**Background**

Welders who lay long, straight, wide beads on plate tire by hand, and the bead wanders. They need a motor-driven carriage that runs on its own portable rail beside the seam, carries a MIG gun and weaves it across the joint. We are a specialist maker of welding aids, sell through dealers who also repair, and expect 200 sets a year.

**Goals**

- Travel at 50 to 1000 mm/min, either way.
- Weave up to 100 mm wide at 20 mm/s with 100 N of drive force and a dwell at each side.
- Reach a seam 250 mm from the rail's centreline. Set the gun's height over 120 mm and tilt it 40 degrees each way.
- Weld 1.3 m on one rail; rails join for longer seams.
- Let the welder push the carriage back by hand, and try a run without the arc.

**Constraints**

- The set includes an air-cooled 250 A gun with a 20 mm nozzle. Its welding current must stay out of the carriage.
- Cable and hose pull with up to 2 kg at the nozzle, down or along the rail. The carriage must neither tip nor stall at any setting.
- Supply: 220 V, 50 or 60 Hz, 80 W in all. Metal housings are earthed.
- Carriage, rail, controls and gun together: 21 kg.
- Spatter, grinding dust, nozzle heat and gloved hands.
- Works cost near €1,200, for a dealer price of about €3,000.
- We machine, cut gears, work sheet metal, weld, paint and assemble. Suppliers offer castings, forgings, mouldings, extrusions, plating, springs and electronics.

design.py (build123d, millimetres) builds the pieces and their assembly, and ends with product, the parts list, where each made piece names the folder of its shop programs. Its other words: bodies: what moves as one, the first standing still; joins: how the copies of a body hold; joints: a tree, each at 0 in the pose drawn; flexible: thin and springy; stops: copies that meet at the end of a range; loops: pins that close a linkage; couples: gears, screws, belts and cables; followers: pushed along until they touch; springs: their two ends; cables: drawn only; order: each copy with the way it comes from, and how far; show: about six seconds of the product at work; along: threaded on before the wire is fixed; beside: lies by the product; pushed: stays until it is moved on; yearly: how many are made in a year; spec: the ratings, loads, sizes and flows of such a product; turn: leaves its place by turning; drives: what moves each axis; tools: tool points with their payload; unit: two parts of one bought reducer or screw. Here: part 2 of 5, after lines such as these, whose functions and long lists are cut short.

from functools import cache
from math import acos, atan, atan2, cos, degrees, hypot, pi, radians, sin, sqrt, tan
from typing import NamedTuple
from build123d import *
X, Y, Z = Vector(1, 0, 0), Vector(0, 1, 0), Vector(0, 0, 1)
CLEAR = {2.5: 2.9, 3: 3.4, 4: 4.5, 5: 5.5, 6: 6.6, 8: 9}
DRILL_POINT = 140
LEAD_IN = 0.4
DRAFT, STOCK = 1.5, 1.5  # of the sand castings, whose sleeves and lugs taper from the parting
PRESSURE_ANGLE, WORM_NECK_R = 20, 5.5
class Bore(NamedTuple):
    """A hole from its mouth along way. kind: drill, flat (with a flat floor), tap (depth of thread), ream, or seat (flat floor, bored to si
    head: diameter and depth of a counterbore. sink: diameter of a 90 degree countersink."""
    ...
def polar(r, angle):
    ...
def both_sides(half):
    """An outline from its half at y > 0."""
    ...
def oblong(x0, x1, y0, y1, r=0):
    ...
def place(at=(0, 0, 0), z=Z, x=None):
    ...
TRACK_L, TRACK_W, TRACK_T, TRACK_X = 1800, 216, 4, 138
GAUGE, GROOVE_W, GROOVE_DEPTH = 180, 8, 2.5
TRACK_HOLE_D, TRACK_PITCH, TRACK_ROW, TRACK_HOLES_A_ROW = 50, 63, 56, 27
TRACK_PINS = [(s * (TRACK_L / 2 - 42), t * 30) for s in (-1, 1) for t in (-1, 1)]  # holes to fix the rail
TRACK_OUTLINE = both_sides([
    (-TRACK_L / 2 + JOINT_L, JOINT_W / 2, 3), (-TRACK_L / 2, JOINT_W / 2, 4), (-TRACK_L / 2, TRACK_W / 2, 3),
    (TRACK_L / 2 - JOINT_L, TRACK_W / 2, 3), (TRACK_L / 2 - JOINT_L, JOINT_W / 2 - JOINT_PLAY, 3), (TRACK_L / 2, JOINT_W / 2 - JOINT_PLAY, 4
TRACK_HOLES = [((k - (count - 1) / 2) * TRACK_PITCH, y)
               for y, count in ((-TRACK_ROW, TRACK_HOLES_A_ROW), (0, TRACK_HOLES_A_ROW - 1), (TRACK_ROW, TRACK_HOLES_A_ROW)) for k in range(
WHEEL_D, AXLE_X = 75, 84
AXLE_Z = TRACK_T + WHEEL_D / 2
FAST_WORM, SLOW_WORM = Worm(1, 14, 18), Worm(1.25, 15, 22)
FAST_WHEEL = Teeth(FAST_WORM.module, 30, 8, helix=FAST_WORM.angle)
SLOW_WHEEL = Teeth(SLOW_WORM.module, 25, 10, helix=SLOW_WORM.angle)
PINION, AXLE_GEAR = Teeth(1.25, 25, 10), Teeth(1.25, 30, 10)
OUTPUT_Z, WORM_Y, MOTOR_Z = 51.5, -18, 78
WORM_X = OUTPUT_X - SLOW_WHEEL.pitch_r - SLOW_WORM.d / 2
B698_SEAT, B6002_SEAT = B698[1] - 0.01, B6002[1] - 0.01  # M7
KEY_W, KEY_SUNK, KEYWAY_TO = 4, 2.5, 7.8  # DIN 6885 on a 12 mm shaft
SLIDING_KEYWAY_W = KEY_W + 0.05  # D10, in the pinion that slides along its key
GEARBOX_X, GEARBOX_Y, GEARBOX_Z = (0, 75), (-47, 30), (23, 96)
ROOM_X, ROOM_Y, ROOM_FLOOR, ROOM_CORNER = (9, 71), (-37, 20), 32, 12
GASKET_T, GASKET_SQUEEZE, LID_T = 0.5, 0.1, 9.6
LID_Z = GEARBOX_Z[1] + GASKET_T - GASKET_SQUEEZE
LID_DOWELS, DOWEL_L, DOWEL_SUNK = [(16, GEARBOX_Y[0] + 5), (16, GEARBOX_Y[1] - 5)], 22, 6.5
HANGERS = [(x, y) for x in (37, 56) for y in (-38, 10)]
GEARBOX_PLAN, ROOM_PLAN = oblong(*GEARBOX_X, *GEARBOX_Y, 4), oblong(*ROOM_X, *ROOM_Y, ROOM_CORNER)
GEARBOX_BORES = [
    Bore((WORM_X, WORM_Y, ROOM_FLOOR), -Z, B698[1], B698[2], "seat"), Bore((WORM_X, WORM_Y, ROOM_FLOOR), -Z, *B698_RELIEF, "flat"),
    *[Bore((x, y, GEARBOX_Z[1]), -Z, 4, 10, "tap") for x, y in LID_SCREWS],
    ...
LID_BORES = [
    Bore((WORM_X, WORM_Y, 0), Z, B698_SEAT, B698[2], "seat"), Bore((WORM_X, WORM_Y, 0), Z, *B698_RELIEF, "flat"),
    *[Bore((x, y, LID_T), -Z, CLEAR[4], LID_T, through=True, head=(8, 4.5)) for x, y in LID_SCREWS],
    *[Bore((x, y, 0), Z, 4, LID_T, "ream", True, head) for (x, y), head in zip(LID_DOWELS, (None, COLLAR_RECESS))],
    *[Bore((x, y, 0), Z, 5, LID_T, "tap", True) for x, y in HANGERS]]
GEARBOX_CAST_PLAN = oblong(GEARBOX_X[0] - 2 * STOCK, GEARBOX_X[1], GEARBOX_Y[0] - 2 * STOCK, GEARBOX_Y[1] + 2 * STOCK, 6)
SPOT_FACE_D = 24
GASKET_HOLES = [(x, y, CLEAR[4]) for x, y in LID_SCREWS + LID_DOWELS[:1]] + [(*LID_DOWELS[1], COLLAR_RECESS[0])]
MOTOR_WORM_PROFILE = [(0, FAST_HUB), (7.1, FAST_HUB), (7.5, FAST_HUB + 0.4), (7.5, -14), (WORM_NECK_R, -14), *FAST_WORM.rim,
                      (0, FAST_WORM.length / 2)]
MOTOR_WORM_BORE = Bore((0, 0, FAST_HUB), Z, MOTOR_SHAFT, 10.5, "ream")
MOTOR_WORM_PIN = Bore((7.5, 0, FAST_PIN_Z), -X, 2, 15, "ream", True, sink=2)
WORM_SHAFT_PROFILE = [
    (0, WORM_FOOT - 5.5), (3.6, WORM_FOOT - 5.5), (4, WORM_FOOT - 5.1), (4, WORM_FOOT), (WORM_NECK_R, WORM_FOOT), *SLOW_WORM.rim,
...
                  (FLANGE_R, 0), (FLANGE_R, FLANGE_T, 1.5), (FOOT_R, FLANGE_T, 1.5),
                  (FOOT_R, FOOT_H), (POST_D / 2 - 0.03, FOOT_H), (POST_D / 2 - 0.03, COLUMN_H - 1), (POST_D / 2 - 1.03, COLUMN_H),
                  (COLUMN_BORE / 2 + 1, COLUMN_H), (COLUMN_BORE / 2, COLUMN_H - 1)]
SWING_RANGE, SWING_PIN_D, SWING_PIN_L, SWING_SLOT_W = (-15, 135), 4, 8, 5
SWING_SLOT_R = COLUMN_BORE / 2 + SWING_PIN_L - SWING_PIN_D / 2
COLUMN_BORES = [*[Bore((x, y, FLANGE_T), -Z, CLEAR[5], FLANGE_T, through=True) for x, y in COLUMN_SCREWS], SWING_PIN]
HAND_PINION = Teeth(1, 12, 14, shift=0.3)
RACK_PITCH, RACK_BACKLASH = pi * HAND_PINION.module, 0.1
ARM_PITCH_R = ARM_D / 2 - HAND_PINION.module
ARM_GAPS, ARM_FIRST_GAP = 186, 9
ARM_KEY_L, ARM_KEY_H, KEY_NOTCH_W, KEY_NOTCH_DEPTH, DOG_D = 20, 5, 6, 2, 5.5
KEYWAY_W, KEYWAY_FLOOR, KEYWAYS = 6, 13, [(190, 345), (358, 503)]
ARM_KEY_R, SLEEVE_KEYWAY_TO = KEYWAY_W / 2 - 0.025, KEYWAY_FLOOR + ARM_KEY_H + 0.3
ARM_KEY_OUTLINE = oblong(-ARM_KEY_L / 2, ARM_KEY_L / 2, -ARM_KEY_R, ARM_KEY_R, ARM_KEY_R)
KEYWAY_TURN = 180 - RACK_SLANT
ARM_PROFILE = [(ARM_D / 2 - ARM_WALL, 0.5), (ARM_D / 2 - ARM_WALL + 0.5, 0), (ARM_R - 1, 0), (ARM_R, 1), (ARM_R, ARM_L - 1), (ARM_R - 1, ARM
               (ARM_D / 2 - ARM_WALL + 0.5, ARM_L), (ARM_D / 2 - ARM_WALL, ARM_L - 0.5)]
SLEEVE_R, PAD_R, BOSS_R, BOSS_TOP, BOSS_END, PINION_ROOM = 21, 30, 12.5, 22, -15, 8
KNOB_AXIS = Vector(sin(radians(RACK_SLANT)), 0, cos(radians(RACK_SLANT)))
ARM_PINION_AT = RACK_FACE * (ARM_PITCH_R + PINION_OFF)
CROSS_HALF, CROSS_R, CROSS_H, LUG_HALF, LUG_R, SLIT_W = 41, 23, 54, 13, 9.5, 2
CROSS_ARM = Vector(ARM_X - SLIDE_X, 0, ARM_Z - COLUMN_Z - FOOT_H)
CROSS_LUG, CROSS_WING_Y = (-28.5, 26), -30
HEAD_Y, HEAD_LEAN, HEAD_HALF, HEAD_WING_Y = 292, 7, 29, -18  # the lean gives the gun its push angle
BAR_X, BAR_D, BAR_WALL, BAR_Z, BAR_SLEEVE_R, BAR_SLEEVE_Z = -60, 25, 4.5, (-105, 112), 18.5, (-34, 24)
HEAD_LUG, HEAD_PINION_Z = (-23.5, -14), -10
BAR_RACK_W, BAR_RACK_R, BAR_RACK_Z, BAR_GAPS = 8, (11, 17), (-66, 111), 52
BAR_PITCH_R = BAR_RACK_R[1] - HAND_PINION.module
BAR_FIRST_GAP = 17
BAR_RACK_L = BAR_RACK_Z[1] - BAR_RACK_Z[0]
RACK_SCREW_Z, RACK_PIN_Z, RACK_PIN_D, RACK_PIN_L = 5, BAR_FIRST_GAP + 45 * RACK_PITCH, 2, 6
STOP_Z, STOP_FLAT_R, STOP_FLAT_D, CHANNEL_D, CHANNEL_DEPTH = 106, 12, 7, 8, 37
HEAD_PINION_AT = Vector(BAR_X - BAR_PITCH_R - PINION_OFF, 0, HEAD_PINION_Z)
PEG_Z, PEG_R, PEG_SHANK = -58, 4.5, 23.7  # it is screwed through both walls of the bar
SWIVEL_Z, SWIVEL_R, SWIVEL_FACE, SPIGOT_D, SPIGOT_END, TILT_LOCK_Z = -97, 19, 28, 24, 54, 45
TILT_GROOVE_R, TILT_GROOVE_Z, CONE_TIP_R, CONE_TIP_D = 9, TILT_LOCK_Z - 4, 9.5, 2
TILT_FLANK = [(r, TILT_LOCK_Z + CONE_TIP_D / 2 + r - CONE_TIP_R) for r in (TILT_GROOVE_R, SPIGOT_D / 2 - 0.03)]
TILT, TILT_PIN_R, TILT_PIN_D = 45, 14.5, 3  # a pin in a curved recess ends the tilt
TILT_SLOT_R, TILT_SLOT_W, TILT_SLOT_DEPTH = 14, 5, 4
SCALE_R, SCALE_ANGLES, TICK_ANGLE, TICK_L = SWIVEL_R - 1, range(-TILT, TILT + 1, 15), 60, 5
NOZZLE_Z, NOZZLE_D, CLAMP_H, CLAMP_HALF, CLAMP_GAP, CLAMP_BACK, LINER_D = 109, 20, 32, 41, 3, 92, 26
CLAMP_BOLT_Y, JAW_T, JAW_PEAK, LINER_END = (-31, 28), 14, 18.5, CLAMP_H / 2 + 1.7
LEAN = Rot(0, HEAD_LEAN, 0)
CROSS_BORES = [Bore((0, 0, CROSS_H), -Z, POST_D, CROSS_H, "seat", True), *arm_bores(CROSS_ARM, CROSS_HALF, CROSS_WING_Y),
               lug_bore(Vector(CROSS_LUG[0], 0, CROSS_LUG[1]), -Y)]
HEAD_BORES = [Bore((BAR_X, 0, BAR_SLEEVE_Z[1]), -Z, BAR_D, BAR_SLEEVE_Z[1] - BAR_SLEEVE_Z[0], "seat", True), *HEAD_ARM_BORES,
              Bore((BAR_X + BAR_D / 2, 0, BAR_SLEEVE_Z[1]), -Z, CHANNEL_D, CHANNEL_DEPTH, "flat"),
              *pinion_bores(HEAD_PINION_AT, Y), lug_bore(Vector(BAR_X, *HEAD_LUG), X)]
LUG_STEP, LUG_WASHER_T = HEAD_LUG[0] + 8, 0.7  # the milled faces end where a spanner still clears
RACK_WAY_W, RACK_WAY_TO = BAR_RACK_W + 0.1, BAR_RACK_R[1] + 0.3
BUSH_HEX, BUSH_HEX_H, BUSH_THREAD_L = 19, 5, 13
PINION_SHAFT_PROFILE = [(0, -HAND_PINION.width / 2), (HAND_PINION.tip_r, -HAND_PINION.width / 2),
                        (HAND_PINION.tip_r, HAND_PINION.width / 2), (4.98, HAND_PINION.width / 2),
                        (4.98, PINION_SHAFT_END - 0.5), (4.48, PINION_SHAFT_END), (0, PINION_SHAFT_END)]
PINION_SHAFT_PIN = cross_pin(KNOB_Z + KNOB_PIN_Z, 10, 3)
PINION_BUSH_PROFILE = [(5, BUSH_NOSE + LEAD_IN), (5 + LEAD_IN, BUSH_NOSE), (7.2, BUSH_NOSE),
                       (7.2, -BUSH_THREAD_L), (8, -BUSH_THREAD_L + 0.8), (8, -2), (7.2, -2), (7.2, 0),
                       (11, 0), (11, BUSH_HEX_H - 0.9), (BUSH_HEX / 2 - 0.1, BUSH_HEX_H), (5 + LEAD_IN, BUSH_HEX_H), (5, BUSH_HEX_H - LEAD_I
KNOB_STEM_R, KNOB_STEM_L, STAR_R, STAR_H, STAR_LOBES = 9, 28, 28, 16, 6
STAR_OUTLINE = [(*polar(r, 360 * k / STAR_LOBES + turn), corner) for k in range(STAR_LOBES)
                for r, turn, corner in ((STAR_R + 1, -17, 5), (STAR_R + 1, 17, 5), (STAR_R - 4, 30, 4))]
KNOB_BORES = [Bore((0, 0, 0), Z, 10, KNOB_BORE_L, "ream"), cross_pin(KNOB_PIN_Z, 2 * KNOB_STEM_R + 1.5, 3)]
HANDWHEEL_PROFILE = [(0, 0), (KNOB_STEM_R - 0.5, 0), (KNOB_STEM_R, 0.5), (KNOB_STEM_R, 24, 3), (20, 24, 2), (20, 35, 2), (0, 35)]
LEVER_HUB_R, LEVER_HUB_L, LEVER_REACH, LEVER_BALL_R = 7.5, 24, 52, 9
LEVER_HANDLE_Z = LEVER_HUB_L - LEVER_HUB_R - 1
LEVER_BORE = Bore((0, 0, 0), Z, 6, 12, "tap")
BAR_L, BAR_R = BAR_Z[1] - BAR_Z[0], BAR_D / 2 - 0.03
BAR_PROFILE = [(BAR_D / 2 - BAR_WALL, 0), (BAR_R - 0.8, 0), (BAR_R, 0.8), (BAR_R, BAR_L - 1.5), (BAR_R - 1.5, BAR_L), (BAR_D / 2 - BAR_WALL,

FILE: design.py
BAR_BORES = [Bore((-BAR_RACK_R[0], 0, BAR_RACK_Z[0] - BAR_Z[0] + RACK_SCREW_Z), X, 3, 4, "tap", True),
             Bore((-BAR_RACK_R[0], 0, BAR_RACK_Z[0] - BAR_Z[0] + RACK_PIN_Z), X, RACK_PIN_D, 4, "ream", True, sink=RACK_PIN_D),
             Bore((STOP_FLAT_R, 0, STOP_Z - BAR_Z[0]), -X, 3, 5, "tap", True),
             Bore((0, -BAR_D / 2, PEG_Z - BAR_Z[0]), Y, 5, BAR_D, "tap", True), cross_pin(SWIVEL_Z - BAR_Z[0], BAR_D, 5)]
RACK_H = BAR_RACK_R[1] - BAR_RACK_R[0]
RACK_BORES = [Bore((RACK_H, 0, RACK_SCREW_Z), -X, CLEAR[3], RACK_H, through=True, sink=6.8),
              Bore((RACK_H, 0, RACK_PIN_Z), -X, RACK_PIN_D, RACK_H, "ream", True, sink=RACK_PIN_D)]
PEG_PROFILE = [(0, -PEG_SHANK), (2, -PEG_SHANK), (2.5, 0.5 - PEG_SHANK), (2.5, -1.3), (1.95, -1.3),
               (1.95, 0), (PEG_R, 0), (PEG_R, 6), (3, 9), (2, 23, 1.5), (0, 23)]
# Swivel and holder are drawn along the tilt axis (their Z, from the bar toward the gun), with their X up.
SWIVEL_PROFILE = [(0, -18), (SWIVEL_R, -18, 6), (SWIVEL_R, 16), (SCALE_R, 17), (SCALE_R, SWIVEL_FACE),
                  (SPIGOT_D / 2 - 0.03, SWIVEL_FACE), (SPIGOT_D / 2 - 0.03, TILT_GROOVE_Z), (TILT_GROOVE_R, TILT_GROOVE_Z), *TILT_FLANK,
                  (SPIGOT_D / 2 - 0.03, SPIGOT_END - 0.8), (SPIGOT_D / 2 - 0.83, SPIGOT_END), (0, SPIGOT_END)]
SWIVEL_BORES = [Bore((SWIVEL_R, 0, 0), -X, BAR_D, SWIVEL_R + SWIVEL_Z - BAR_Z[0], "seat", sink=BAR_D), cross_pin(0, 2 * SWIVEL_R, 5),
                Bore((-TILT_PIN_R, 0, SWIVEL_FACE), -Z, TILT_PIN_D - 0.02, 11, "ream", sink=TILT_PIN_D - 0.02)]
HOLDER_Z, HOLDER_R, HOLDER_BOSS = SWIVEL_FACE + 0.05, SCALE_R, 22
HOLDER_BARREL = [(HOLDER_R, 59, 6), (12, 77, 6), (12, CLAMP_BACK, 2), (14, CLAMP_BACK), (14, CLAMP_BACK + 1), (0, CLAMP_BACK + 1)]
HOLDER_BORES = [Bore((0, 0, HOLDER_Z), Z, SPIGOT_D, SPIGOT_END + 1 - HOLDER_Z, "seat"),
                Bore((HOLDER_BOSS, 0, TILT_LOCK_Z), -X, 8, HOLDER_BOSS - SPIGOT_D / 2 + 2, "tap", True),
                Bore((0, CLAMP_BOLT_Y[0], CLAMP_BACK), Z, CLEAR[6], NOZZLE_Z - CLAMP_BACK, through=True),
                Bore((0, CLAMP_BOLT_Y[1], CLAMP_BACK), Z, 8, NOZZLE_Z - CLAMP_BACK, "tap", True)]
JAW_OUTLINE = [(-CLAMP_HALF, CLAMP_GAP / 2, 1), (CLAMP_HALF, CLAMP_GAP / 2, 1), (CLAMP_HALF, JAW_T, 2), (17, JAW_T, 6),
               (9, JAW_PEAK, 4), (-9, JAW_PEAK, 4), (-17, JAW_T, 6), (-CLAMP_HALF, JAW_T, 2)]
JAW_SLOT_W, JAW_SLOT_DEPTH = 10.5, 5
JAW_SLOT = oblong(-CLAMP_HALF - 10, CLAMP_BOLT_Y[0] + 7, -JAW_SLOT_W / 2, JAW_SLOT_W / 2, JAW_SLOT_W / 2)
JAW_FORK = oblong(-CLAMP_HALF - 10, CLAMP_BOLT_Y[0] + CLEAR[6] / 2, -CLEAR[6] / 2, CLEAR[6] / 2, CLEAR[6] / 2)
JAW_BORES = [Bore((CLAMP_BOLT_Y[1], JAW_T, 0), -Y, CLEAR[8], JAW_T, through=True)]
LINER_BORE = NOZZLE_D - 0.04  # it springs onto the nozzle
LINER_HALF = [(LINER_D / 2, CLAMP_H / 2 + 0.1), (14.5, CLAMP_H / 2 + 0.1), (14.5, LINER_END),
              (LINER_BORE / 2 + LEAD_IN, LINER_END), (LINER_BORE / 2, LINER_END - LEAD_IN)]
LINER_PROFILE = [(r, -z) for r, z in reversed(LINER_HALF)] + LINER_HALF

# ---------------------------------------------------------------- MIG gun, a bought unit
GUN_HEADING, NECK_D, NECK_Z, NECK_R, NECK_BEND, NOZZLE_TIP = -44, 14, 38, 70, 55, -45
GRIP_L, GUN_NUT_L, GUARD_DROOP, GUARD_R, GUARD_BEND, GUARD_RIBS, GUN_CABLE_D = 150, 32, 8, 150, 30, 12, 15
# along the grip: place, underside, back, half width
GRIP_ROWS = [(0, -15, 13, 11), (6, -25, 18, 14), (15, -31, 18, 15), (26, -32, 15.5, 15), (40, -28, 14, 15), (58, -31, 15.5, 15), (68, -26, 16.5, 15),
             (80, -17, 18, 15.5), (116, -15.5, 19, 16), (GRIP_L, -16, 18.5, 16.5)]
FINGER_GROOVES, FINGER_R, FINGER_Z = range(86, 123, 12), 7, -21
GRIP_SEAM = [(24, -45), (33, 1), (GRIP_L + 1, 1), (GRIP_L + 1, -45)]
TRIGGER_SIDE = [(29, -34, 1), (31, -23), (60, -23), (60, -37, 2), (46, -33, 20)]

# ---------------------------------------------------------------- control box, a stock flanged enclosure that comes drilled and engraved
BOX_AT, BOX_HEADING = (-163, -301, 0), -4.5
BOX_L, BOX_W, BOX_H, BOX_WALL, BOX_LID_H, BOX_FLANGE, BOX_FLANGE_T, BOX_DRAFT = 192, 121, 75, 2.5, 14, 113, 3.5, 0.6
BOX_RIM = BOX_H - BOX_LID_H
BOX_SCREWS = [(s * (BOX_L / 2 - 5.5), t * (BOX_W / 2 - 5.5)) for s in (-1, 1) for t in (-1, 1)]
# Round a screw's boss
BOX_CORNER = [(BOX_L / 2 - 2, BOX_W / 2 - 9.3, 1.5), (BOX_L / 2 - 9.3, BOX_W / 2 - 9.3, 3.8), (BOX_L / 2 - 9.3, BOX_W / 2 - 2, 1.5)]
BOX_ROOM = both_sides(BOX_CORNER + [(-x, y, r) for x, y, r in reversed(BOX_CORNER)])
BOX_FEET = [(s * 105, t * 44) for s in (-1, 1) for t in (-1, 1)]
BOX_POTS = [(x, s * 31.5) for x in (-10, 32) for s in (-1, 1)]
BOX_BUTTONS, BOX_TOGGLE = [(-42, s * 31.5) for s in (-1, 1)], (-42, 0)
BOX_LAMPS, DISPLAY_X, DISPLAY_L, DISPLAY_W = [(60, 40), (68, 40), (68, 31)], 59, 21, 40
POT_TICKS, POT_TICK_R, POT_TICK_W = [135 - 27 * k for k in range(11)], (8, 11), 0.6
WEAVE_BOARD_Z, WEAVE_BOARD_X, WEAVE_BOARD_HALF = 57, (-25, 80), 50
WEAVE_BOARD_HOLES = [(x, s * 45) for x in (-20, 46) for s in (-1, 1)]
WEAVE_PLUGS = {"J1": (10, -43, 4), "J2": (10, 43, 4), "J3": (-20, 0, 4)}  # x, y and ways of its JST XH headers
POT_LUG_D, POT_LUGS = 1.8, [(x + s * 4.8, y) for x, y in BOX_POTS for s in (-1, 1)]
SUPPLY_X, SUPPLY_SIZE, DRIVER_X, DRIVER_SIZE = -43, (82, 99, 30), 36, (55, 86, 21)
SUPPLY_SCREWS, DRIVER_SCREWS = [(0, s * 27.5) for s in (-1, 1)], [(0, s * 35) for s in (-1, 1)]
OUTLET_X, OUTLET_Z, OUTLET_D, INLET_Z, INLET_SIZE = 32, 42, 17, 38, (27.5, 31)  # a fused IEC 60320 C14 inlet on the far end
INLET_OUTLINE = oblong(-INLET_SIZE[0] / 2, INLET_SIZE[0] / 2, -INLET_SIZE[1] / 2, INLET_SIZE[1] / 2, 2.5)
BOX_BORES = [*[Bore((x0 + x, y, 0), Z, CLEAR[3], BOX_WALL, through=True, sink=6.8)
               for x0, screws in ((SUPPLY_X, SUPPLY_SCREWS), (DRIVER_X, DRIVER_SCREWS)) for x, y in screws],
             Bore((OUTLET_X, BOX_W / 2 + 1, OUTLET_Z), -Y, OUTLET_D + 0.3, 5, through=True)]
LID_OPENINGS = [*[(x, y, 7.2) for x, y in BOX_POTS], *[(x, y, 12.2) for x, y in BOX_BUTTONS + [BOX_TOGGLE]], *[(x, y, 5.2) for x, y in BOX_LAMPS]]

# ---------------------------------------------------------------- the shell's holes
SHELL_BORES = [
    *[Bore((x, y, PANEL_Z), -Z, 4, PANEL_Z - CEILING_Z, "tap", True) for x, y in PANEL_SCREWS],
    *[Bore((PLATE_X + x, PLATE_Y + y, TRAY_Z), -Z, 2.5, TRAY_Z - CEILING_Z, "tap", True) for x, y in PLATE_SCREWS],
    *[Bore((SLIDE_X + x, y, DECK_Z), -Z, 5, DECK_Z - LID_Z - LID_T, "tap", True) for x, y in BASE_SCREWS],
    *[Bore((x, y, DECK_Z), -Z, CLEAR[5], DECK_Z - LID_Z - LID_T, through=True, head=(10, 6)) for x, y in HANGERS],
    *[Bore((x, y, LID_Z + LID_T), Z, 4, 7, "ream") for x, y in LID_DOWELS],
    Bore((CLUTCH_X, CLUTCH_Y, CLUTCH_BOSS_Z[1]), -Z, 10, CLUTCH_BOSS_Z[1] - CLUTCH_BOSS_Z[0], "ream", True),
    Bore((CLUTCH_X, CLUTCH_Y + DETENT_R, CLUTCH_BOSS_Z[0]), Z, DETENT_BALL + 0.2, DETENT_DEPTH),
    Bore((EARTH_X, EARTH_Y, EARTH_Z), Z, 4, 9, "tap"), Bore((THYRISTOR_X, THYRISTOR_Y, EARTH_Z), Z, 3, 7, "tap"),
    *[Bore((x, y, SHELL_Z), Z, 4, 10, "tap") for x, y in COVER_SCREWS],
    *[Bore((CASTER_X, s * GAUGE / 2, SEAT_Z), Z, SOCKET_SHANK, SOCKET_L - SOCKET_H + 1, "ream") for s in (-1, 1)],
    *[Bore((AXLE_X, s * WELL_Y, AXLE_Z), -Y * s, B6002_SEAT, WELL_Y - AXLE_SHOULDER + spare, "seat") for s, spare in ((-1, 0.3), (1, 0))],
    *[Bore((AXLE_X, s * WELL_Y, AXLE_Z), -Y * s, 25, 14, through=True) for s in (-1, 1)],
    *[Bore((SPEED_BOARD_X + x, SIDE_SCREW_Y - 2, SPEED_BOARD_Z), Y, CLEAR[3], 6, through=True, head=(7, 2)) for x, _ in SPEED_BOARD_HOLES]]


# ================================================================ features that many pieces share
def corners(points):
    """For each corner of an outline: where its arc starts, its middle, where it ends, and its radius (negative if it turns right)."""
    out = []
    for before, here, after in zip(points[-1:] + points[:-1], points, points[1:] + points[:1]):
        p, r = Vector(*here[:2]), here[2] if len(here) > 2 else 0
        u, v = (Vector(*before[:2]) - p).normalized(), (Vector(*after[:2]) - p).normalized()
        half = acos(max(-1, min(1, u.dot(v)))) / 2
        if r and half < pi / 2 - 1e-6:
            out.append((p + u * (r / tan(half)), p + (u + v).normalized() * (r / sin(half) - r), p + v * (r / tan(half)), r if v.cross(u).Z > 0
                        else -r))
        else:
            out.append((p, p, p, 0))
    return out


def outline(points):
    """The face inside an outline, on the XY plane and looking up."""
    if sum(a[0] * b[1] - a[1] * b[0] for a, b in zip(points, points[1:] + points[:1])) < 0:
        points = points[::-1]
    turns, edges = corners(points), []
    for (start, middle, end, r), following in zip(turns, turns[1:] + turns[:1]):
        if r:
            edges.append(Edge.make_three_point_arc(start, middle, end))
        if (following[0] - end).length > 1e-6:
            edges.append(Edge.make_line(end, following[0]))
    return Face(Wire(edges))


def prism(points, z0, z1, draft=0, edge=0):
    """An outline drawn from z0 to z1, narrowing by the draft, its last edge rounded."""
    with BuildPart() as p:
        face = outline(points) if z1 > z0 else -outline(points)
        extrude(face.moved(Pos(0, 0, z0)), abs(z1 - z0), taper=draft)
        if edge:
            fillet(p.edges().group_by(Axis.Z)[-1 if z1 > z0 else 0], edge)
    return p.part


def across(points, y0, y1, draft=0, edge=0):
    """The same for an outline of (x, z), drawn from y0 to y1."""
    return prism(points, -y0, -y1, draft, edge).moved(Plane.XZ.location)


def parted(points, half, edge=0):
    """An outline of (x, z), drawn to both sides of a parting at y = 0 with a casting's draft."""
    return across(points, 0, half, DRAFT, edge) + across(points, 0, -half, DRAFT, edge)


def turned(profile):
    with BuildPart() as p:
        revolve(outline(profile).moved(Plane.XZ.location), Axis.Z)
    return p.part


def rod(d, z0, z1, bore=0, chamfer=0):
    c, r = chamfer, d / 2
    return turned([(bore / 2, z0), *([(r - c, z0), (r, z0 + c), (r, z1 - c), (r - c, z1)] if c else [(r, z0), (r, z1)]), (bore / 2, z1)])


def block(x0, x1, y0, y1, z0, z1):
    return Solid.make_box(x1 - x0, y1 - y0, z1 - z0, Plane((x0, y0, z0)))


def hexagon(flats, z0, z1):
    return prism([polar(flats / sqrt(3), 60 * k) for k in range(6)], z0, z1)


def drill(bores):
    """Cuts the holes from the piece that is being built."""
    holes = []
    for b in bores:
        core, deep = b.core
        top = b.head[1] if b.head else 0
        profile = [(0, -0.01), *([(b.head[0] / 2, -0.01), (b.head[0] / 2, top), (b.d / 2, top)] if b.head else
                                 [(b.mouth / 2 + 0.01, -0.01), (b.d / 2, (b.mouth - b.d) / 2)] if b.mouth > b.d else [(b.d / 2, -0.01)])]
        if b.through or b.kind in ("seat", "flat"):
            profile += [(b.d / 2, b.depth + 0.01 * b.through), (0, b.depth + 0.01 * b.through)]
        else:
            profile += [(b.d / 2, b.depth), *([(core / 2, b.depth), (core / 2, deep)] if core < b.d else []),
                        (0, deep + core / 2 / tan(radians(DRILL_POINT / 2)))]
        holes.append(turned(profile).moved(place(b.at, b.way)))
    if holes:
        add(holes, mode=Mode.SUBTRACT)


def toothed(teeth):
    """The toothed rim as a full disc."""
    t, angle = teeth, atan(tan(radians(PRESSURE_ANGLE)) / cos(radians(teeth.helix)))
    base, root = t.pitch_r * cos(angle), t.tip_r - 2.25 * t.module
    thick = (pi / 2 + 2 * t.shift * tan(radians(PRESSURE_ANGLE)) - t.backlash / t.module) / t.count + tan(angle) - angle
    half = lambda r: degrees(thick - tan(acos(min(1, base / r))) + acos(min(1, base / r)))
    twist, step, low = degrees(t.width * tan(radians(t.helix)) / t.pitch_r), 360 / t.count, max(base, root)
    flank, edges = (low, (low + t.tip_r) / 2, t.tip_r), []
    for k in range(t.count):
        a = k * step - twist / 2
        edges += [Edge.make_three_point_arc(*(polar(r, a + s * half(r)) for r in flank)) for s in (-1, 1)]
        edges += [Edge.make_line(polar(root, a + s * half(low)), polar(low, a + s * half(low))) for s in (-1, 1) if low > root]
        edges += [Edge.make_three_point_arc(*(polar(t.tip_r, a + s * half(t.tip_r)) for s in (-1, 0, 1))),
                  Edge.make_three_point_arc(*(polar(root, a + turn) for turn in (half(low), step / 2, step - half(low))))]
    face = Face(Wire.combine(edges)[0])
    return Solid.extrude_linear_with_rotation(face, (0, 0, 0), (0, 0, t.width), twist) if t.helix else Solid.extrude(face, Z * t.width)


def helical_groove(section, r, lead, first, last):
    """One solid for each turn of a right-hand groove whose section, of (radius, z), lies on +X at z = 0."""
    turn = Solid.sweep(outline(section).moved(Plane.XZ.location), Wire([Edge.make_helix(lead, lead, r)]), is_frenet=True)
    return [turn.moved(Pos(0, 0, k * lead)) for k in range(first, last)]


def worm_groove(worm):
    out, turns = worm.tip_r + 0.15, int(worm.length / 2 / worm.lead) + 2
    section = [(worm.root_r, -worm.gap(worm.root_r) / 2), (out, -worm.gap(out) / 2), (out, worm.gap(out) / 2),
               (worm.root_r, worm.gap(worm.root_r) / 2)]
    return helical_groove(section, worm.d / 2, worm.lead, -turns, turns)


def rack_gaps(pitch_x, first, count):
    """Tooth gaps along Z that open toward +X."""
    m = HAND_PINION.module
    half = lambda x: (RACK_PITCH / 2 + RACK_BACKLASH) / 2 + (x - pitch_x) * tan(radians(PRESSURE_ANGLE))
    root, out = pitch_x - 1.25 * m, pitch_x + 1.5 * m
    gap = across([(root, -half(root)), (out, -half(out)), (out, half(out)), (root, half(root))], -12, 12)
    return [gap.moved(Pos(0, 0, first + k * RACK_PITCH)) for k in range(count)]


def keyseat(z, length, floor, width=KEY_W):
    """A round-ended slot along Z that opens toward +X."""
    return prism(oblong(-length / 2, length / 2, -width / 2, width / 2, width / 2), floor, floor + 10).moved(place((0, 0, z), X, Z))


def keyway(z0, z1, width=KEY_W):
    return block(0, KEYWAY_TO, -width / 2, width / 2, z0, z1)


def vee(angle, depth, length):
    """The cut of a pointed mill whose tip runs from the origin along +X, under a face at z = depth."""
    r = (depth + 1) * tan(radians(angle / 2))
    with BuildPart() as p:
        extrude(outline([(0, 0), (r, depth + 1), (-r, depth + 1)]).moved(Plane.YZ.location), length, dir=X)
        revolve(outline([(0, 0), (r, depth + 1), (0, depth + 1)]).moved(Plane.YZ.location), Axis.Z, 180)
    return p.part


def point_from(teeth):
    """The radius from which the teeth's ends are pointed: as deep as the other gear's tips reach."""
    return teeth.pitch_r - teeth.module


def tooth_points(teeth):
    """What is cut from the teeth's ends at z = 0, with the gear below."""
    cut = vee(POINT_ANGLE, POINT_L, 3 * teeth.module).moved(Pos(point_from(teeth), 0, -POINT_L))
    return [cut.moved(Rot(0, 0, 360 * (k + 0.5) / teeth.count)) for k in range(teeth.count)]


def curved_slot(r, start, end, width):
    with BuildSketch() as slot:
        with BuildLine():
            arc = CenterArc((0, 0), r, start, end - start)
        SlotArc(arc, width)
    return slot.sketch


def plate(points, thickness, holes):
    with BuildPart() as p:
        with BuildSketch():
            add(outline(points))
            for x, y, d in holes:
                with Locations((x, y)):
                    Circle(d / 2, mode=Mode.SUBTRACT)
        extrude(amount=thickness)
    return p.part


def turned_piece(profile, bores=()):
    with BuildPart() as p:
        add(turned(profile))
        drill(bores)
    return p.part


def milled_piece(points, thickness, bores):
    with BuildPart() as p:
        extrude(outline(points), thickness)
        drill(bores)
    return p.part


def gear(profile, teeth, bores=(), z=0):
    """A turned blank with its teeth cut from z on."""
    with BuildPart() as p:
        add(turned(profile))
        add(rod(2 * teeth.tip_r + 2, z, z + teeth.width), mode=Mode.SUBTRACT)
        add(toothed(teeth).moved(Pos(0, 0, z)))
        if profile[0][0]:
            add(turned([(0, -1), (profile[1][0], -1), profile[1], profile[0], (profile[0][0], teeth.width + 1), (0, teeth.width + 1)]),
                mode=Mode.SUBTRACT)
        drill(bores)
    return p.part


# ================================================================ track and shell
def make_track():
    with BuildPart() as p:
        add(plate(TRACK_OUTLINE, TRACK_T, [(x, y, TRACK_HOLE_D) for x, y in TRACK_HOLES] + [(x, y, CLEAR[6]) for x, y in TRACK_PINS]))
        with Locations(*[(0, s * GAUGE / 2, TRACK_T) for s in (-1, 1)]):
            Box(TRACK_L + 2, GROOVE_W, 2 * GROOVE_DEPTH, mode=Mode.SUBTRACT)
    return p.part


def wall_edges(part):
    """The edges at which a wall meets a face that looks up or down."""
    walls, flats = set(), set()
    for face in part.faces():
        (walls if abs(face.normal_at().Z) < 0.1 else flats).update(face.edges())
    return sorted(walls & flats, key=lambda e: tuple(e.center()))


def rear_grip():
    with BuildPart() as p:
        add(prism(both_sides(REAR_GRIP), SHELL_Z - 3, 130, SHELL_DRAFT))
        add(across(REAR_GRIP_SIDE, -110, 110), mode=Mode.INTERSECT)
        root = REAR_GRIP[1][0]
        fillet([e for e in wall_edges(p.part) if abs(e.center().X - root) > 5], 2.5)
    return p.part


def upper_body():
    """The walls above the ledge, with the front grip and the coves at their feet."""
    walls = prism(UPPER_PLAN, UPPER_FOOT - 2, GRIP_TOP + 3, UPPER_DRAFT)
    with BuildPart() as cove:
        add([walls, across(HULL_SIDE, -110, 110)])
        blend(cove.part, COVE_R)
        add(prism(COVE_PLAN, LEDGE_Z - 5, SHOULDER_Z - 4), mode=Mode.INTERSECT)
    with BuildPart() as p:
        add(walls)
        add(prism(GRIP_OPENING, UPPER_FOOT - 2, GRIP_TOP + 3, -UPPER_DRAFT), mode=Mode.SUBTRACT)
        add(across(UPPER_SIDE, -110, 110), mode=Mode.INTERSECT)
        fillet([e for e in wall_edges(p.part) if e.center().Z > 76], 2)
        add(prism(GRIP_RECESS, GRIP_TOP - RECESS_DEPTH, GRIP_TOP + 1, -20), mode=Mode.SUBTRACT)
        add([cove.part, cove.part.mirror(Plane.XZ)])
    return p.part


def shell_outside(stock=0):
    """The shell before it is hollowed, without its rear grip; stock stands on the faces that are machined."""
    base = SHELL_Z - stock
    with BuildPart() as p:
        add(prism(HULL_PLAN, SHELL_Z - 3, 100, SHELL_DRAFT))
        add(across(HULL_SIDE, -110, 110), mode=Mode.INTERSECT)
        fillet([e for e in wall_edges(p.part) if e.center().Z > SHELL_Z], 2.5)
        add(upper_body())
        add(prism(FRAME_PLAN, SHOULDER_Z - 4, PANEL_Z + stock, 2))
        add(prism(DECK_PLAN, SHOULDER_Z - 4, DECK_Z + stock, 2))
        add(prism(TRAY_PLAN, TRAY_Z, DECK_Z + 3, -10), mode=Mode.SUBTRACT)
        add(prism(CLUTCH_PAD, TRAY_Z - 1, TRAY_Z + 2, 10, 1))
        add(turned([(0, TRAY_Z), (11.5, TRAY_Z), (10.5, CLUTCH_BOSS_Z[1] + stock), (0, CLUTCH_BOSS_Z[1] + stock)]).moved(Pos(CLUTCH_X, CLUTCH_Y)))
        for side in (SKIRT_SIDE, BROW_SIDE):
            relief = across(side, -7, 0, edge=1.5).moved(Pos(0, SKIRT_HALF + 0.3) * Rot(SHELL_DRAFT, 0, 0))
            add([relief, relief.mirror(Plane.XZ)])
        split(bisect_by=Plane.XY.offset(base))
    return p.part


def shell_room(stock=0):
    """All that the core forms: the room inside, the wheel wells and the recesses for the casters."""
    with BuildPart() as p:
        add([across(side, 0, s * half, edge=2) for side, half in ((LOWER_ROOM, INNER_HALF), (UPPER_ROOM, UPPER_HALF)) for s in (-1, 1)])
        add(prism(PANEL_WINDOW, CEILING_Z - 1, PANEL_Z + 3))
        bosses = [across(WELL_BLOCK, s * WELL_WALL_Y, s * 110) for s in (-1, 1)]
        bosses += [rod(41, AXLE_SHOULDER - 3, WELL_Y).moved(place((AXLE_X, 0, AXLE_Z), Y * s)) for s in (-1, 1)]
        bosses += [prism(COVER_RIB, -5, 44).moved(Pos(x, y) * Rot(0, 0, 0 if x > AXLE_X else 90 if y > 0 else -90)) for x, y in COVER_SCREWS]
        bosses += [rod(d, LID_Z + LID_T - stock, DECK_Z).moved(Pos(x, y)) for d, places in ((14, HANGERS), (10, LID_DOWELS)) for x, y in places]
        bosses += [rod(13, LID_Z + LID_T, DECK_Z).moved(Pos(SLIDE_X + x, y)) for x, y in BASE_SCREWS]
        bosses += [rod(12, EARTH_Z - stock, DECK_Z).moved(Pos(EARTH_X, EARTH_Y)),
                   prism(THYRISTOR_PAD, EARTH_Z - stock, DECK_Z).moved(Pos(THYRISTOR_X, THYRISTOR_Y)),
                   prism(oblong(-8.5, 8.5, -8.5, DETENT_R + 6, 8), CLUTCH_BOSS_Z[0] - stock, DECK_Z).moved(Pos(CLUTCH_X, CLUTCH_Y))]
        add(bosses, mode=Mode.SUBTRACT)
        for s in (-1, 1):
            add(across(WELL_SIDE, s * (WELL_Y + 0.01), s * INNER_HALF))
            add(across(ARCH_SIDE, s * (INNER_HALF - 1), s * 112))
        add(across(NOSE_CUT, -GAUGE / 2 + 12, GAUGE / 2 - 12))
        add(across(HORN_CUT, -112, 112))
        add(block(-215, -176, -GAUGE / 2 - SOCKET_R - 0.5, GAUGE / 2 + SOCKET_R + 0.5, 0, SEAT_Z - SEAT_SUNK))
    return p.part


def shell_casting(stock=0):
    with BuildPart() as p:
        add(shell_outside(stock))
        add(shell_room(stock), mode=Mode.SUBTRACT)
        add(rear_grip() - across(UPPER_ROOM, -UPPER_HALF, UPPER_HALF))
    return p.part

def make_shell():
    with BuildPart() as p:
        add(shell_casting())
        with Locations(*SEAT_SPOTS):
            add(rod(SEAT_D, 0, SEAT_Z), mode=Mode.SUBTRACT)
        add(block(STEP_X - STEP_W, STEP_X, CLUTCH_Y - STEP_W, CLUTCH_Y + STEP_W, CRANK_Z, CLUTCH_BOSS_Z[0] + STEP_DEPTH), mode=Mode.SUBTRACT)
        drill(SHELL_BORES)
    return p.part


def make_bottom_cover():
    return plate(COVER_OUTLINE, COVER_T, [(x, y, CLEAR[4]) for x, y in COVER_SCREWS])


def make_panel():
    with BuildPart() as p:
        add(plate(PANEL_OUTLINE, PANEL_T, PANEL_HOLES))
        with BuildSketch(Plane.XY.offset(PANEL_T)):
            for start, end, angle in DIAL_TICKS:
                with Locations(SPEED_POT[:2]), Locations(polar((start + end) / 2, angle)):
                    Rectangle(end - start, TICK_W, rotation=angle)
        extrude(amount=-TICK_DEPTH, mode=Mode.SUBTRACT)
    return p.part


def make_rating_plate():
    return plate(PLATE_OUTLINE, PLATE_T, [(x, y, CLEAR[2.5]) for x, y in PLATE_SCREWS])


def make_speed_board():
    holes = [(x, y, 3.2) for x, y in SPEED_BOARD_HOLES] + [(x, y, VH_HOLE) for x, y in SPEED_PINS]
    return plate(oblong(-SPEED_BOARD_L / 2, SPEED_BOARD_L / 2, -SPEED_BOARD_W / 2, SPEED_BOARD_W / 2), BOARD_T, holes)


# ================================================================ gearbox, clutch and axle
def gearbox_outside():
    """As cast: its rim and three of its sides are machined."""
    return prism(GEARBOX_CAST_PLAN, GEARBOX_Z[1] + STOCK, GEARBOX_Z[0], 1.1, 3)


def gearbox_room():
    return prism(ROOM_PLAN, GEARBOX_Z[1] + STOCK, ROOM_FLOOR + STOCK, 1.1, 3)


def make_gearbox():
    with BuildPart() as p:
        add(gearbox_outside())
        add(gearbox_room(), mode=Mode.SUBTRACT)
        add(block(GEARBOX_X[0], GEARBOX_X[1] + 1, *GEARBOX_Y, 0, GEARBOX_Z[1]), mode=Mode.INTERSECT)
        add(rod(SPOT_FACE_D, ROOM_FLOOR, ROOM_FLOOR + 5).moved(Pos(WORM_X, WORM_Y)), mode=Mode.SUBTRACT)
        drill(GEARBOX_BORES)
    return p.part


def make_gearbox_lid():
    return milled_piece(GEARBOX_PLAN, LID_T, LID_BORES)


def make_gasket():
    with BuildPart() as p:
        add(plate(GEARBOX_PLAN, GASKET_T, GASKET_HOLES))
        extrude(outline(ROOM_PLAN), GASKET_T, mode=Mode.SUBTRACT)
    return p.part


def make_motor_worm():
    with BuildPart() as p:
        add(turned(MOTOR_WORM_PROFILE).split(Plane.XY.offset(-FAST_WORM.length / 2), Keep.TOP))
        add(worm_groove(FAST_WORM), mode=Mode.SUBTRACT)
        add(turned(MOTOR_WORM_PROFILE).split(Plane.XY.offset(-FAST_WORM.length / 2), Keep.BOTTOM))
        drill([MOTOR_WORM_BORE, MOTOR_WORM_PIN])
    return p.part


def make_worm_shaft():
    with BuildPart() as p:
        add(turned(WORM_SHAFT_PROFILE))
        add(worm_groove(SLOW_WORM), mode=Mode.SUBTRACT)
        drill([WORM_SHAFT_PIN])
    return p.part


def make_fast_wheel():
    return gear(FAST_WHEEL_PROFILE, FAST_WHEEL, [FAST_WHEEL_PIN])


def make_slow_wheel():
    return gear(SLOW_WHEEL_PROFILE, SLOW_WHEEL, [SLOW_WHEEL_PIN])


def make_axle_gear():
    with BuildPart() as p:
        add(gear(AXLE_GEAR_PROFILE, AXLE_GEAR, [AXLE_GEAR_PIN]))
        add([cut.moved(Pos(0, 0, AXLE_GEAR.width)) for cut in tooth_points(AXLE_GEAR)], mode=Mode.SUBTRACT)
    return p.part


def make_sliding_pinion():
    with BuildPart() as p:
        add(gear(PINION_PROFILE, PINION))
        add([cut.moved(Rot(180, 0, 0)) for cut in tooth_points(PINION)], mode=Mode.SUBTRACT)
        add(keyway(0, PINION_L, SLIDING_KEYWAY_W), mode=Mode.SUBTRACT)
    return p.part


def make_output_shaft():
    with BuildPart() as p:
        add(turned(OUTPUT_PROFILE))
        add(keyseat(FEATHER_Y, FEATHER_L, 6 - KEY_SUNK, FEATHER_SEAT_W), mode=Mode.SUBTRACT)
        drill([OUTPUT_PIN])
    return p.part


def make_axle():
    with BuildPart() as p:
        add(turned(AXLE_PROFILE))
        add([keyseat(s * WHEEL_KEY_Y, WHEEL_KEY_L, 6 - KEY_SUNK) for s in (-1, 1)], mode=Mode.SUBTRACT)
        drill([AXLE_PIN])
    return p.part


def make_drive_wheel():
    with BuildPart() as p:
        add(turned(WHEEL_PROFILE))
        add(keyway(0, WHEEL_HUB), mode=Mode.SUBTRACT)
    return p.part


def make_clutch_fork():
    with BuildPart() as p:
        extrude(outline(FORK_OUTLINE), PRONG_T)
        extrude(outline(FORK_HUB), FORK_T)
        add(across(FORK_SLOT, FORK_ARM[2] - FORK_SLOT_DEPTH, FORK_ARM[2] + 1), mode=Mode.SUBTRACT)
        add(across(FORK_SLOT, FORK_ARM[2] - FORK_LEAD_IN, FORK_ARM[2] + 1, -45), mode=Mode.SUBTRACT)
        drill([FORK_BORE])
    return p.part


def make_clutch_crank():
    return turned_piece(CRANK_PROFILE, CRANK_BORES)


def make_clutch_handle():
    with BuildPart() as p:
        extrude(outline(HANDLE_OUTLINE), HANDLE_H)
        chamfer(p.edges().group_by(Axis.Z)[-1], HANDLE_EDGE)
        drill(HANDLE_BORES)
    return p.part


def make_detent_spring():
    """A coil, drawn as the tube that it fills."""
    return rod(SPRING_D, 0, SPRING_L, bore=SPRING_D - 2 * SPRING_WIRE)


# ================================================================ casters
def make_caster_socket():
    return turned_piece(SOCKET_PROFILE, [SOCKET_LOCK])


def make_caster_stem():
    return turned_piece(STEM_PROFILE)


def make_caster_yoke():
    """Drawn from the underside of its crown."""
    half = YOKE_W / 2
    channel = [(-half - YOKE_T, -40), (-half - YOKE_T, YOKE_T, YOKE_BEND + YOKE_T), (half + YOKE_T, YOKE_T, YOKE_BEND + YOKE_T), (half + YOKE_T, -40),
               (half, -40), (half, 0, YOKE_BEND), (-half, 0, YOKE_BEND), (-half, -40)]
    with BuildPart() as p:
        extrude(outline(channel).moved(Plane.YZ.location), 40, both=True)
        add(across([(CROWN_HALF, 5), *YOKE_LEG[1:-1], (-CROWN_HALF, 5)], -20, 20), mode=Mode.INTERSECT)
        drill(YOKE_BORES)
    return p.part


def make_caster_roller():
    return turned_piece(ROLLER_PROFILE)


def make_roller_pin():
    return turned_piece(ROLLER_PIN_PROFILE)


# ================================================================ weaving slide
def make_slide_base():
    with BuildPart() as p:
        with BuildSketch():
            add(outline(BASE_SECTION))
            add([outline(void) for void in BASE_VOIDS], mode=Mode.SUBTRACT)
            with Locations(*[(x, 0) for x in BASE_CELLS]):
                Circle(BASE_PORT_D / 2, mode=Mode.SUBTRACT)
        extrude(amount=BASE_L)
        drill(BASE_BORES)
    return p.part


def make_end_plate():
    return milled_piece(END_OUTLINE, END_T, END_BORES)


def make_bearing_plate():
    return milled_piece(BEARING_PLATE_OUTLINE, BEARING_PLATE_T, BEARING_PLATE_BORES)


def make_motor_plate():
    return milled_piece(MOTOR_PLATE_OUTLINE, MOTOR_PLATE_T, MOTOR_PLATE_BORES)


def make_slide_block():
    return milled_piece(BLOCK_OUTLINE, BLOCK_L, BLOCK_BORES)


def make_guide_rod():
    return turned_piece(ROD_PROFILE, ROD_BORES)


def make_spacer():
    return turned_piece(SPACER_PROFILE)


def make_retainer():
    with BuildPart() as p:
        with BuildSketch():
            Circle(RETAINER_D / 2)
            Circle(RETAINER_BORE / 2, mode=Mode.SUBTRACT)
            with Locations(*RETAINER_SCREWS):
                Circle(CLEAR[3] / 2, mode=Mode.SUBTRACT)
        extrude(amount=RETAINER_T)
    return p.part


# ================================================================ column, arm and head
def make_column():
    return turned_piece(COLUMN_PROFILE, COLUMN_BORES)


def blend(part, r):
    """Rounds the hollow corners of the casting that is being built."""
    beside = {}
    for face in part.faces():
        for edge in face.edges():
            beside.setdefault(edge, []).append(face.normal_at(edge @ 0.5))
    sharp = {edge: ways[0] - ways[1] for edge, ways in beside.items() if len(ways) == 2 and ways[0].dot(ways[1]) < 0.95}
    fillet([edge for edge, aside in sharp.items() if part.is_inside(edge @ 0.5 + aside.normalized() * 0.05)], r)


def cast_barrel(r, z0, z1, stock, edge=0):
    """A round that lies in the parting; stock on its ends rises toward the axis, for draft."""
    if not stock:
        return rod(2 * r, z0, z1)
    return turned([(0, z0 - stock - r / 20), (r, z0 - stock), (r, z1 + stock), (0, z1 + stock + r / 20)])


def arm_sleeve(half, stock):
    """The sleeve round the arm, with the pad for the wing screw and the boss for the pinion."""
    end = SLEEVE_R - half * tan(radians(DRAFT))
    with BuildPart() as p:
        add(turned([(0, -half), (end, -half, 2), (SLEEVE_R, 0), (end, half, 2), (0, half)]).moved(place(z=Y)))
        add(parted(oblong(10, PAD_R + 0.7, -8, 8, 4), half - 3, 1.5))
        add(turned([(0, BOSS_END), (BOSS_R, BOSS_END, BOSS_R - 1), (BOSS_R, BOSS_TOP + stock),
                    (0, BOSS_TOP + stock * 1.4)]).moved(place(ARM_PINION_AT, KNOB_AXIS, Y)))
    return p.part


def cross_sleeve_casting(stock=0):
    x, z = CROSS_LUG
    with BuildPart() as p:
        add(cast_barrel(CROSS_R, 0, CROSS_H, stock).moved(Rot(0, 0, 60)))
        add(arm_sleeve(CROSS_HALF, stock).moved(Pos(CROSS_ARM)))
        add(parted(oblong(10, CROSS_ARM.X - 5, CROSS_ARM.Z - 17, CROSS_ARM.Z + 17, 4), 13, 3))
        add(parted(oblong(x - LUG_R, -10, z - LUG_R, z + LUG_R, LUG_R - 0.5), LUG_HALF, 1))
        blend(p.part, 1.5)
    return p.part


def sleeve_keyway(half):
    return block(0, SLEEVE_KEYWAY_TO, -half - 1, half + 1, -KEYWAY_W / 2, KEYWAY_W / 2)


def swing_slot():
    """The recess in which the column's pin ends the swing."""
    return curved_slot(SWING_SLOT_R, 90 - SWING_RANGE[1] - 0.3, 90 - SWING_RANGE[0] + 0.3, SWING_SLOT_W)


def make_cross_sleeve():
    with BuildPart() as p:
        add(cross_sleeve_casting())
        extrude(swing_slot(), SWING_SLOT_W, dir=Z, mode=Mode.SUBTRACT)
        drill(CROSS_BORES)
        add(sleeve_keyway(CROSS_HALF).moved(Pos(CROSS_ARM)), mode=Mode.SUBTRACT)
        add(block(-50, 0, -SLIT_W / 2, SLIT_W / 2, -1, CROSS_H + 1), mode=Mode.SUBTRACT)
    return p.part


def head_bracket_casting(stock=0):
    (low, high), (lug_y, lug_z) = BAR_SLEEVE_Z, HEAD_LUG
    with BuildPart() as p:
        add(cast_barrel(BAR_SLEEVE_R, low, high, stock).moved(Pos(BAR_X, 0, 0) * Rot(0, 0, 20)))
        add(arm_sleeve(HEAD_HALF, stock).moved(LEAN.inverse()))
        add(parted(oblong(BAR_X + 10, -8, -6, 16, 4), 9, 3))
        add(parted(oblong(BAR_X - 22, BAR_X - 8, low + 2, high - 2, 3), 8.5, 2))
        drop = lambda z: BOSS_R - abs(z) * tan(radians(DRAFT))
        add(turned([(0, BOSS_END), (drop(BOSS_END), BOSS_END, 6), (BOSS_R, 0), (drop(BOSS_TOP + stock), BOSS_TOP + stock),
                    (0, BOSS_TOP + stock)]).moved(place(HEAD_PINION_AT, Y)))
        add(across(oblong(BAR_X - LUG_HALF - 2.6, BAR_X + LUG_HALF + 2.6, lug_z - LUG_R, lug_z + LUG_R, 2), 0, lug_y - 8.5, DRAFT, 1))
        blend(p.part, 1.5)
    return p.part


def make_head_bracket():
    with BuildPart() as p:
        add(head_bracket_casting())
        for s in (-1, 1):
            add(block(BAR_X + s * (LUG_HALF + 2) - 2, BAR_X + s * (LUG_HALF + 2) + 2, -40, LUG_STEP, HEAD_LUG[1] - 12, HEAD_LUG[1] + 12),
                mode=Mode.SUBTRACT)
        drill(HEAD_BORES)
        add(sleeve_keyway(HEAD_HALF).moved(LEAN.inverse()), mode=Mode.SUBTRACT)
        add(block(BAR_X - RACK_WAY_TO, BAR_X, -RACK_WAY_W / 2, RACK_WAY_W / 2, -40, 40), mode=Mode.SUBTRACT)
        add(block(BAR_X - SLIT_W / 2, BAR_X + SLIT_W / 2, -40, 0, -40, 40), mode=Mode.SUBTRACT)
    return p.part


def make_rack_arm():
    """Drawn along Z with its teeth toward +X."""
    with BuildPart() as p:
        add(turned(ARM_PROFILE))
        add([keyseat((z0 + z1) / 2, z1 - z0, KEYWAY_FLOOR, KEYWAY_W).moved(Rot(0, 0, KEYWAY_TURN)) for z0, z1 in KEYWAYS], mode=Mode.SUBTRACT)
        add(rack_gaps(ARM_PITCH_R, ARM_FIRST_GAP, ARM_GAPS), mode=Mode.SUBTRACT)
    return p.part


def make_arm_key():
    with BuildPart() as p:
        extrude(outline(ARM_KEY_OUTLINE), ARM_KEY_H)
        with Locations((0, 0, ARM_KEY_H)):
            Box(KEY_NOTCH_W, 2 * KEYWAY_W, 2 * KEY_NOTCH_DEPTH, mode=Mode.SUBTRACT)
    return p.part


def make_hand_pinion():
    return gear(PINION_SHAFT_PROFILE, HAND_PINION, [PINION_SHAFT_PIN], -HAND_PINION.width / 2)


def make_pinion_bush():
    with BuildPart() as p:
        add(turned(PINION_BUSH_PROFILE))
        add(hexagon(BUSH_HEX, -20, 10), mode=Mode.INTERSECT)
    return p.part


def star_knob_casting(stock=0):
    middle = KNOB_STEM_L + STAR_H / 2
    with BuildPart() as p:
        add([prism(STAR_OUTLINE, middle, middle + s * STAR_H / 2, 3, 3) for s in (-1, 1)])
        add(turned([(0, -stock), (KNOB_STEM_R - stock / 40, -stock), (KNOB_STEM_R + 0.7, KNOB_STEM_L - 2.5),
                    (KNOB_STEM_R + 3.5, KNOB_STEM_L + 0.3), (0, KNOB_STEM_L + 0.3)]))
    return p.part

def make_star_knob():
    with BuildPart() as p:
        add(star_knob_casting())
        drill(KNOB_BORES)
    return p.part


def make_handwheel():
    return turned_piece(HANDWHEEL_PROFILE, KNOB_BORES)


def lever_casting(stock=0):
    """The hub stands on z = 0, and the handle points along +X."""
    with BuildPart() as p:
        add(turned([(0, -stock * 1.3), (LEVER_HUB_R, -stock), (LEVER_HUB_R, LEVER_HUB_L, LEVER_HUB_R - 1), (0, LEVER_HUB_L)]).moved(Rot(0, 0, 180)))
        with Locations(place((0, 0, LEVER_HANDLE_Z), X)):
            Cone(6.2, 4, LEVER_REACH, align=(Align.CENTER, Align.CENTER, Align.MIN))
            with Locations((0, 0, LEVER_REACH)):
                Sphere(LEVER_BALL_R)
        blend(p.part, 2)
    return p.part


def make_lever():
    with BuildPart() as p:
        add(lever_casting())
        drill([LEVER_BORE])
    return p.part


def make_vertical_bar():
    with BuildPart() as p:
        add(turned(BAR_PROFILE))
        add(block(-BAR_D, -BAR_RACK_R[0], -BAR_RACK_W / 2, BAR_RACK_W / 2, BAR_RACK_Z[0] - BAR_Z[0], BAR_L + 1), mode=Mode.SUBTRACT)
        add(rod(BAR_RACK_W, BAR_RACK_R[0], BAR_D).moved(place((0, 0, BAR_RACK_Z[0] - BAR_Z[0]), -X)), mode=Mode.SUBTRACT)
        add(rod(2 * PEG_R + 1, BAR_D / 2 - 1, BAR_D).moved(place((0, 0, PEG_Z - BAR_Z[0]), -Y)), mode=Mode.SUBTRACT)
        add(rod(STOP_FLAT_D, STOP_FLAT_R, BAR_D).moved(place((0, 0, STOP_Z - BAR_Z[0]), X)), mode=Mode.SUBTRACT)
        drill(BAR_BORES)
    return p.part


def make_bar_rack():
    with BuildPart() as p:
        Box(RACK_H, BAR_RACK_W, BAR_RACK_L, align=(Align.MIN, Align.CENTER, Align.MIN))
        add(rack_gaps(BAR_PITCH_R - BAR_RACK_R[0], BAR_FIRST_GAP, BAR_GAPS), mode=Mode.SUBTRACT)
        drill(RACK_BORES)
    return p.part


def make_stop_peg():
    return turned_piece(PEG_PROFILE)


def tilt_tick(angle, z, along):
    """One tick of the tilt scale, from z along the axis."""
    return vee(TICK_ANGLE, 1, TICK_L + 1).moved(place((*polar(SCALE_R - TICK_DEPTH, angle), z), X, along))


def make_swivel():
    with BuildPart() as p:
        add(turned(SWIVEL_PROFILE).moved(Rot(0, 0, 90)))
        drill(SWIVEL_BORES)
        add([tilt_tick(angle, SWIVEL_FACE - TICK_L, Z) for angle in SCALE_ANGLES], mode=Mode.SUBTRACT)
    return p.part


def tilt_slot():
    """The recess in which the swivel's pin ends the tilt."""
    play = degrees(sqrt((TILT_SLOT_W - TILT_PIN_D) ** 2 / 4 - (TILT_PIN_R - TILT_SLOT_R) ** 2) / sqrt(TILT_PIN_R * TILT_SLOT_R))
    return curved_slot(TILT_SLOT_R, 180 - TILT + play, 180 + TILT - play, TILT_SLOT_W)


def holder_casting(stock=0):
    """Parted across its X, which stands upright."""
    front = NOZZLE_Z - CLAMP_GAP / 2 + 1.4 * stock
    clamp = [(-CLAMP_HALF, CLAMP_BACK, 2), (CLAMP_HALF, CLAMP_BACK, 2), (CLAMP_HALF, front), (-CLAMP_HALF, front)]
    with BuildPart() as p:
        add(turned([(0, HOLDER_Z - stock * 1.5), (HOLDER_R, HOLDER_Z - stock), *HOLDER_BARREL]).moved(Rot(0, 0, 90)))
        add(turned([(0, 0), (8.5, 0), (7.5, HOLDER_BOSS, 1), (0, HOLDER_BOSS)]).moved(place((0, 0, TILT_LOCK_Z), X)))
        blend(p.part, 2)
        add((parted(clamp, CLAMP_H / 2 + stock) if stock else across(clamp, -CLAMP_H / 2, CLAMP_H / 2)).moved(Rot(0, 0, 90)))
    return p.part


def make_torch_holder():
    with BuildPart() as p:
        add(holder_casting())
        add(rod(LINER_D, -20, 20).moved(place((0, 0, NOZZLE_Z), X)), mode=Mode.SUBTRACT)
        extrude(tilt_slot().moved(Pos(0, 0, HOLDER_Z)), TILT_SLOT_DEPTH, dir=Z, mode=Mode.SUBTRACT)
        add(tilt_tick(0, HOLDER_Z + TICK_L, -Z), mode=Mode.SUBTRACT)
        drill(HOLDER_BORES)
    return p.part


def jaw_plan():
    return (outline(JAW_OUTLINE) - Face(Wire.make_circle(LINER_D / 2))).face()


def make_clamp_jaw():
    """Drawn about the nozzle's axis, with its Y toward the front."""
    with BuildPart() as p:
        extrude(jaw_plan(), CLAMP_H / 2, both=True)
        add(across(JAW_SLOT, JAW_T - JAW_SLOT_DEPTH, JAW_PEAK), mode=Mode.SUBTRACT)
        add(across(JAW_FORK, 0, JAW_T), mode=Mode.SUBTRACT)
        drill(JAW_BORES)
    return p.part


def make_clamp_liner():
    """A slit sleeve that keeps the welding current out of the carriage."""
    with BuildPart() as p:
        add(turned(LINER_PROFILE))
        add(block(0, 20, -SLIT_W / 2, SLIT_W / 2, -20, 20), mode=Mode.SUBTRACT)
    return p.part


# ================================================================ control box
def box_plan(inset=0):
    return oblong(-BOX_L / 2 + inset, BOX_L / 2 - inset, -BOX_W / 2 + inset, BOX_W / 2 - inset, max(4 - inset, 1))


def make_box():
    lean = BOX_RIM * tan(radians(BOX_DRAFT))
    with BuildPart() as p:
        add(prism(box_plan(-lean), 0, BOX_RIM, BOX_DRAFT))
        add(prism(oblong(-BOX_FLANGE, BOX_FLANGE, -BOX_W / 2 - lean + 0.3, BOX_W / 2 + lean - 0.3, 7), 0, BOX_FLANGE_T, 1))
        add(prism(BOX_ROOM, BOX_RIM, BOX_WALL, BOX_DRAFT, 0.7), mode=Mode.SUBTRACT)
        with Locations(*BOX_SCREWS):
            add(turned([(0, BOX_RIM - 15), (1.1, BOX_RIM - 15), (1.2, BOX_RIM), (0, BOX_RIM)]), mode=Mode.SUBTRACT)
            add(turned([(0, 0), (2.8, 0), (2.1, BOX_RIM - 17), (0, BOX_RIM - 17)]), mode=Mode.SUBTRACT)
        with Locations(*BOX_FEET):
            Cylinder(2.75, 4 * BOX_FLANGE_T, mode=Mode.SUBTRACT)
        drill(BOX_BORES)
        add(prism(INLET_OUTLINE, -5, 2).moved(place((BOX_L / 2, 0, INLET_Z), X)), mode=Mode.SUBTRACT)
    return p.part


def make_box_lid():
    """Drawn from its rim."""
    top = BOX_LID_H - BOX_WALL
    with BuildPart() as p:
        add(prism(box_plan(), 0, BOX_LID_H, 1, 1.2))
        add(prism(box_plan(BOX_WALL), 0, top, 1, 0.7), mode=Mode.SUBTRACT)
        with Locations(*BOX_SCREWS):
            add(turned([(0, 0), (4.3, 0), (4.4, top + 0.5), (0, top + 0.5)]))
            add(turned([(0, 0), (1.6, 0), (1.6, top), (3, top), (3.1, BOX_LID_H), (0, BOX_LID_H)]), mode=Mode.SUBTRACT)
        with BuildSketch(Plane.XY.offset(BOX_LID_H)), Locations(*BOX_POTS):
            for angle in POT_TICKS:
                with Locations(polar(sum(POT_TICK_R) / 2, angle)):
                    Rectangle(POT_TICK_R[1] - POT_TICK_R[0], POT_TICK_W, rotation=angle)
        extrude(amount=-TICK_DEPTH, mode=Mode.SUBTRACT)
        foot = WEAVE_BOARD_Z + BOARD_T - BOX_RIM
        with Locations(*WEAVE_BOARD_HOLES):
            add(turned([(1.25, foot), (2.9, foot), (3.1, top + 0.1), (0, top + 0.1), (0, top - 1), (1.1, top - 1)]))
        with BuildSketch():
            for x, y, d in LID_OPENINGS:
                with Locations((x, y)):
                    Circle(d / 2)
            with Locations((DISPLAY_X, 0)):
                RectangleRounded(DISPLAY_L, DISPLAY_W, 1)
        extrude(amount=BOX_LID_H, mode=Mode.SUBTRACT)
    return p.part
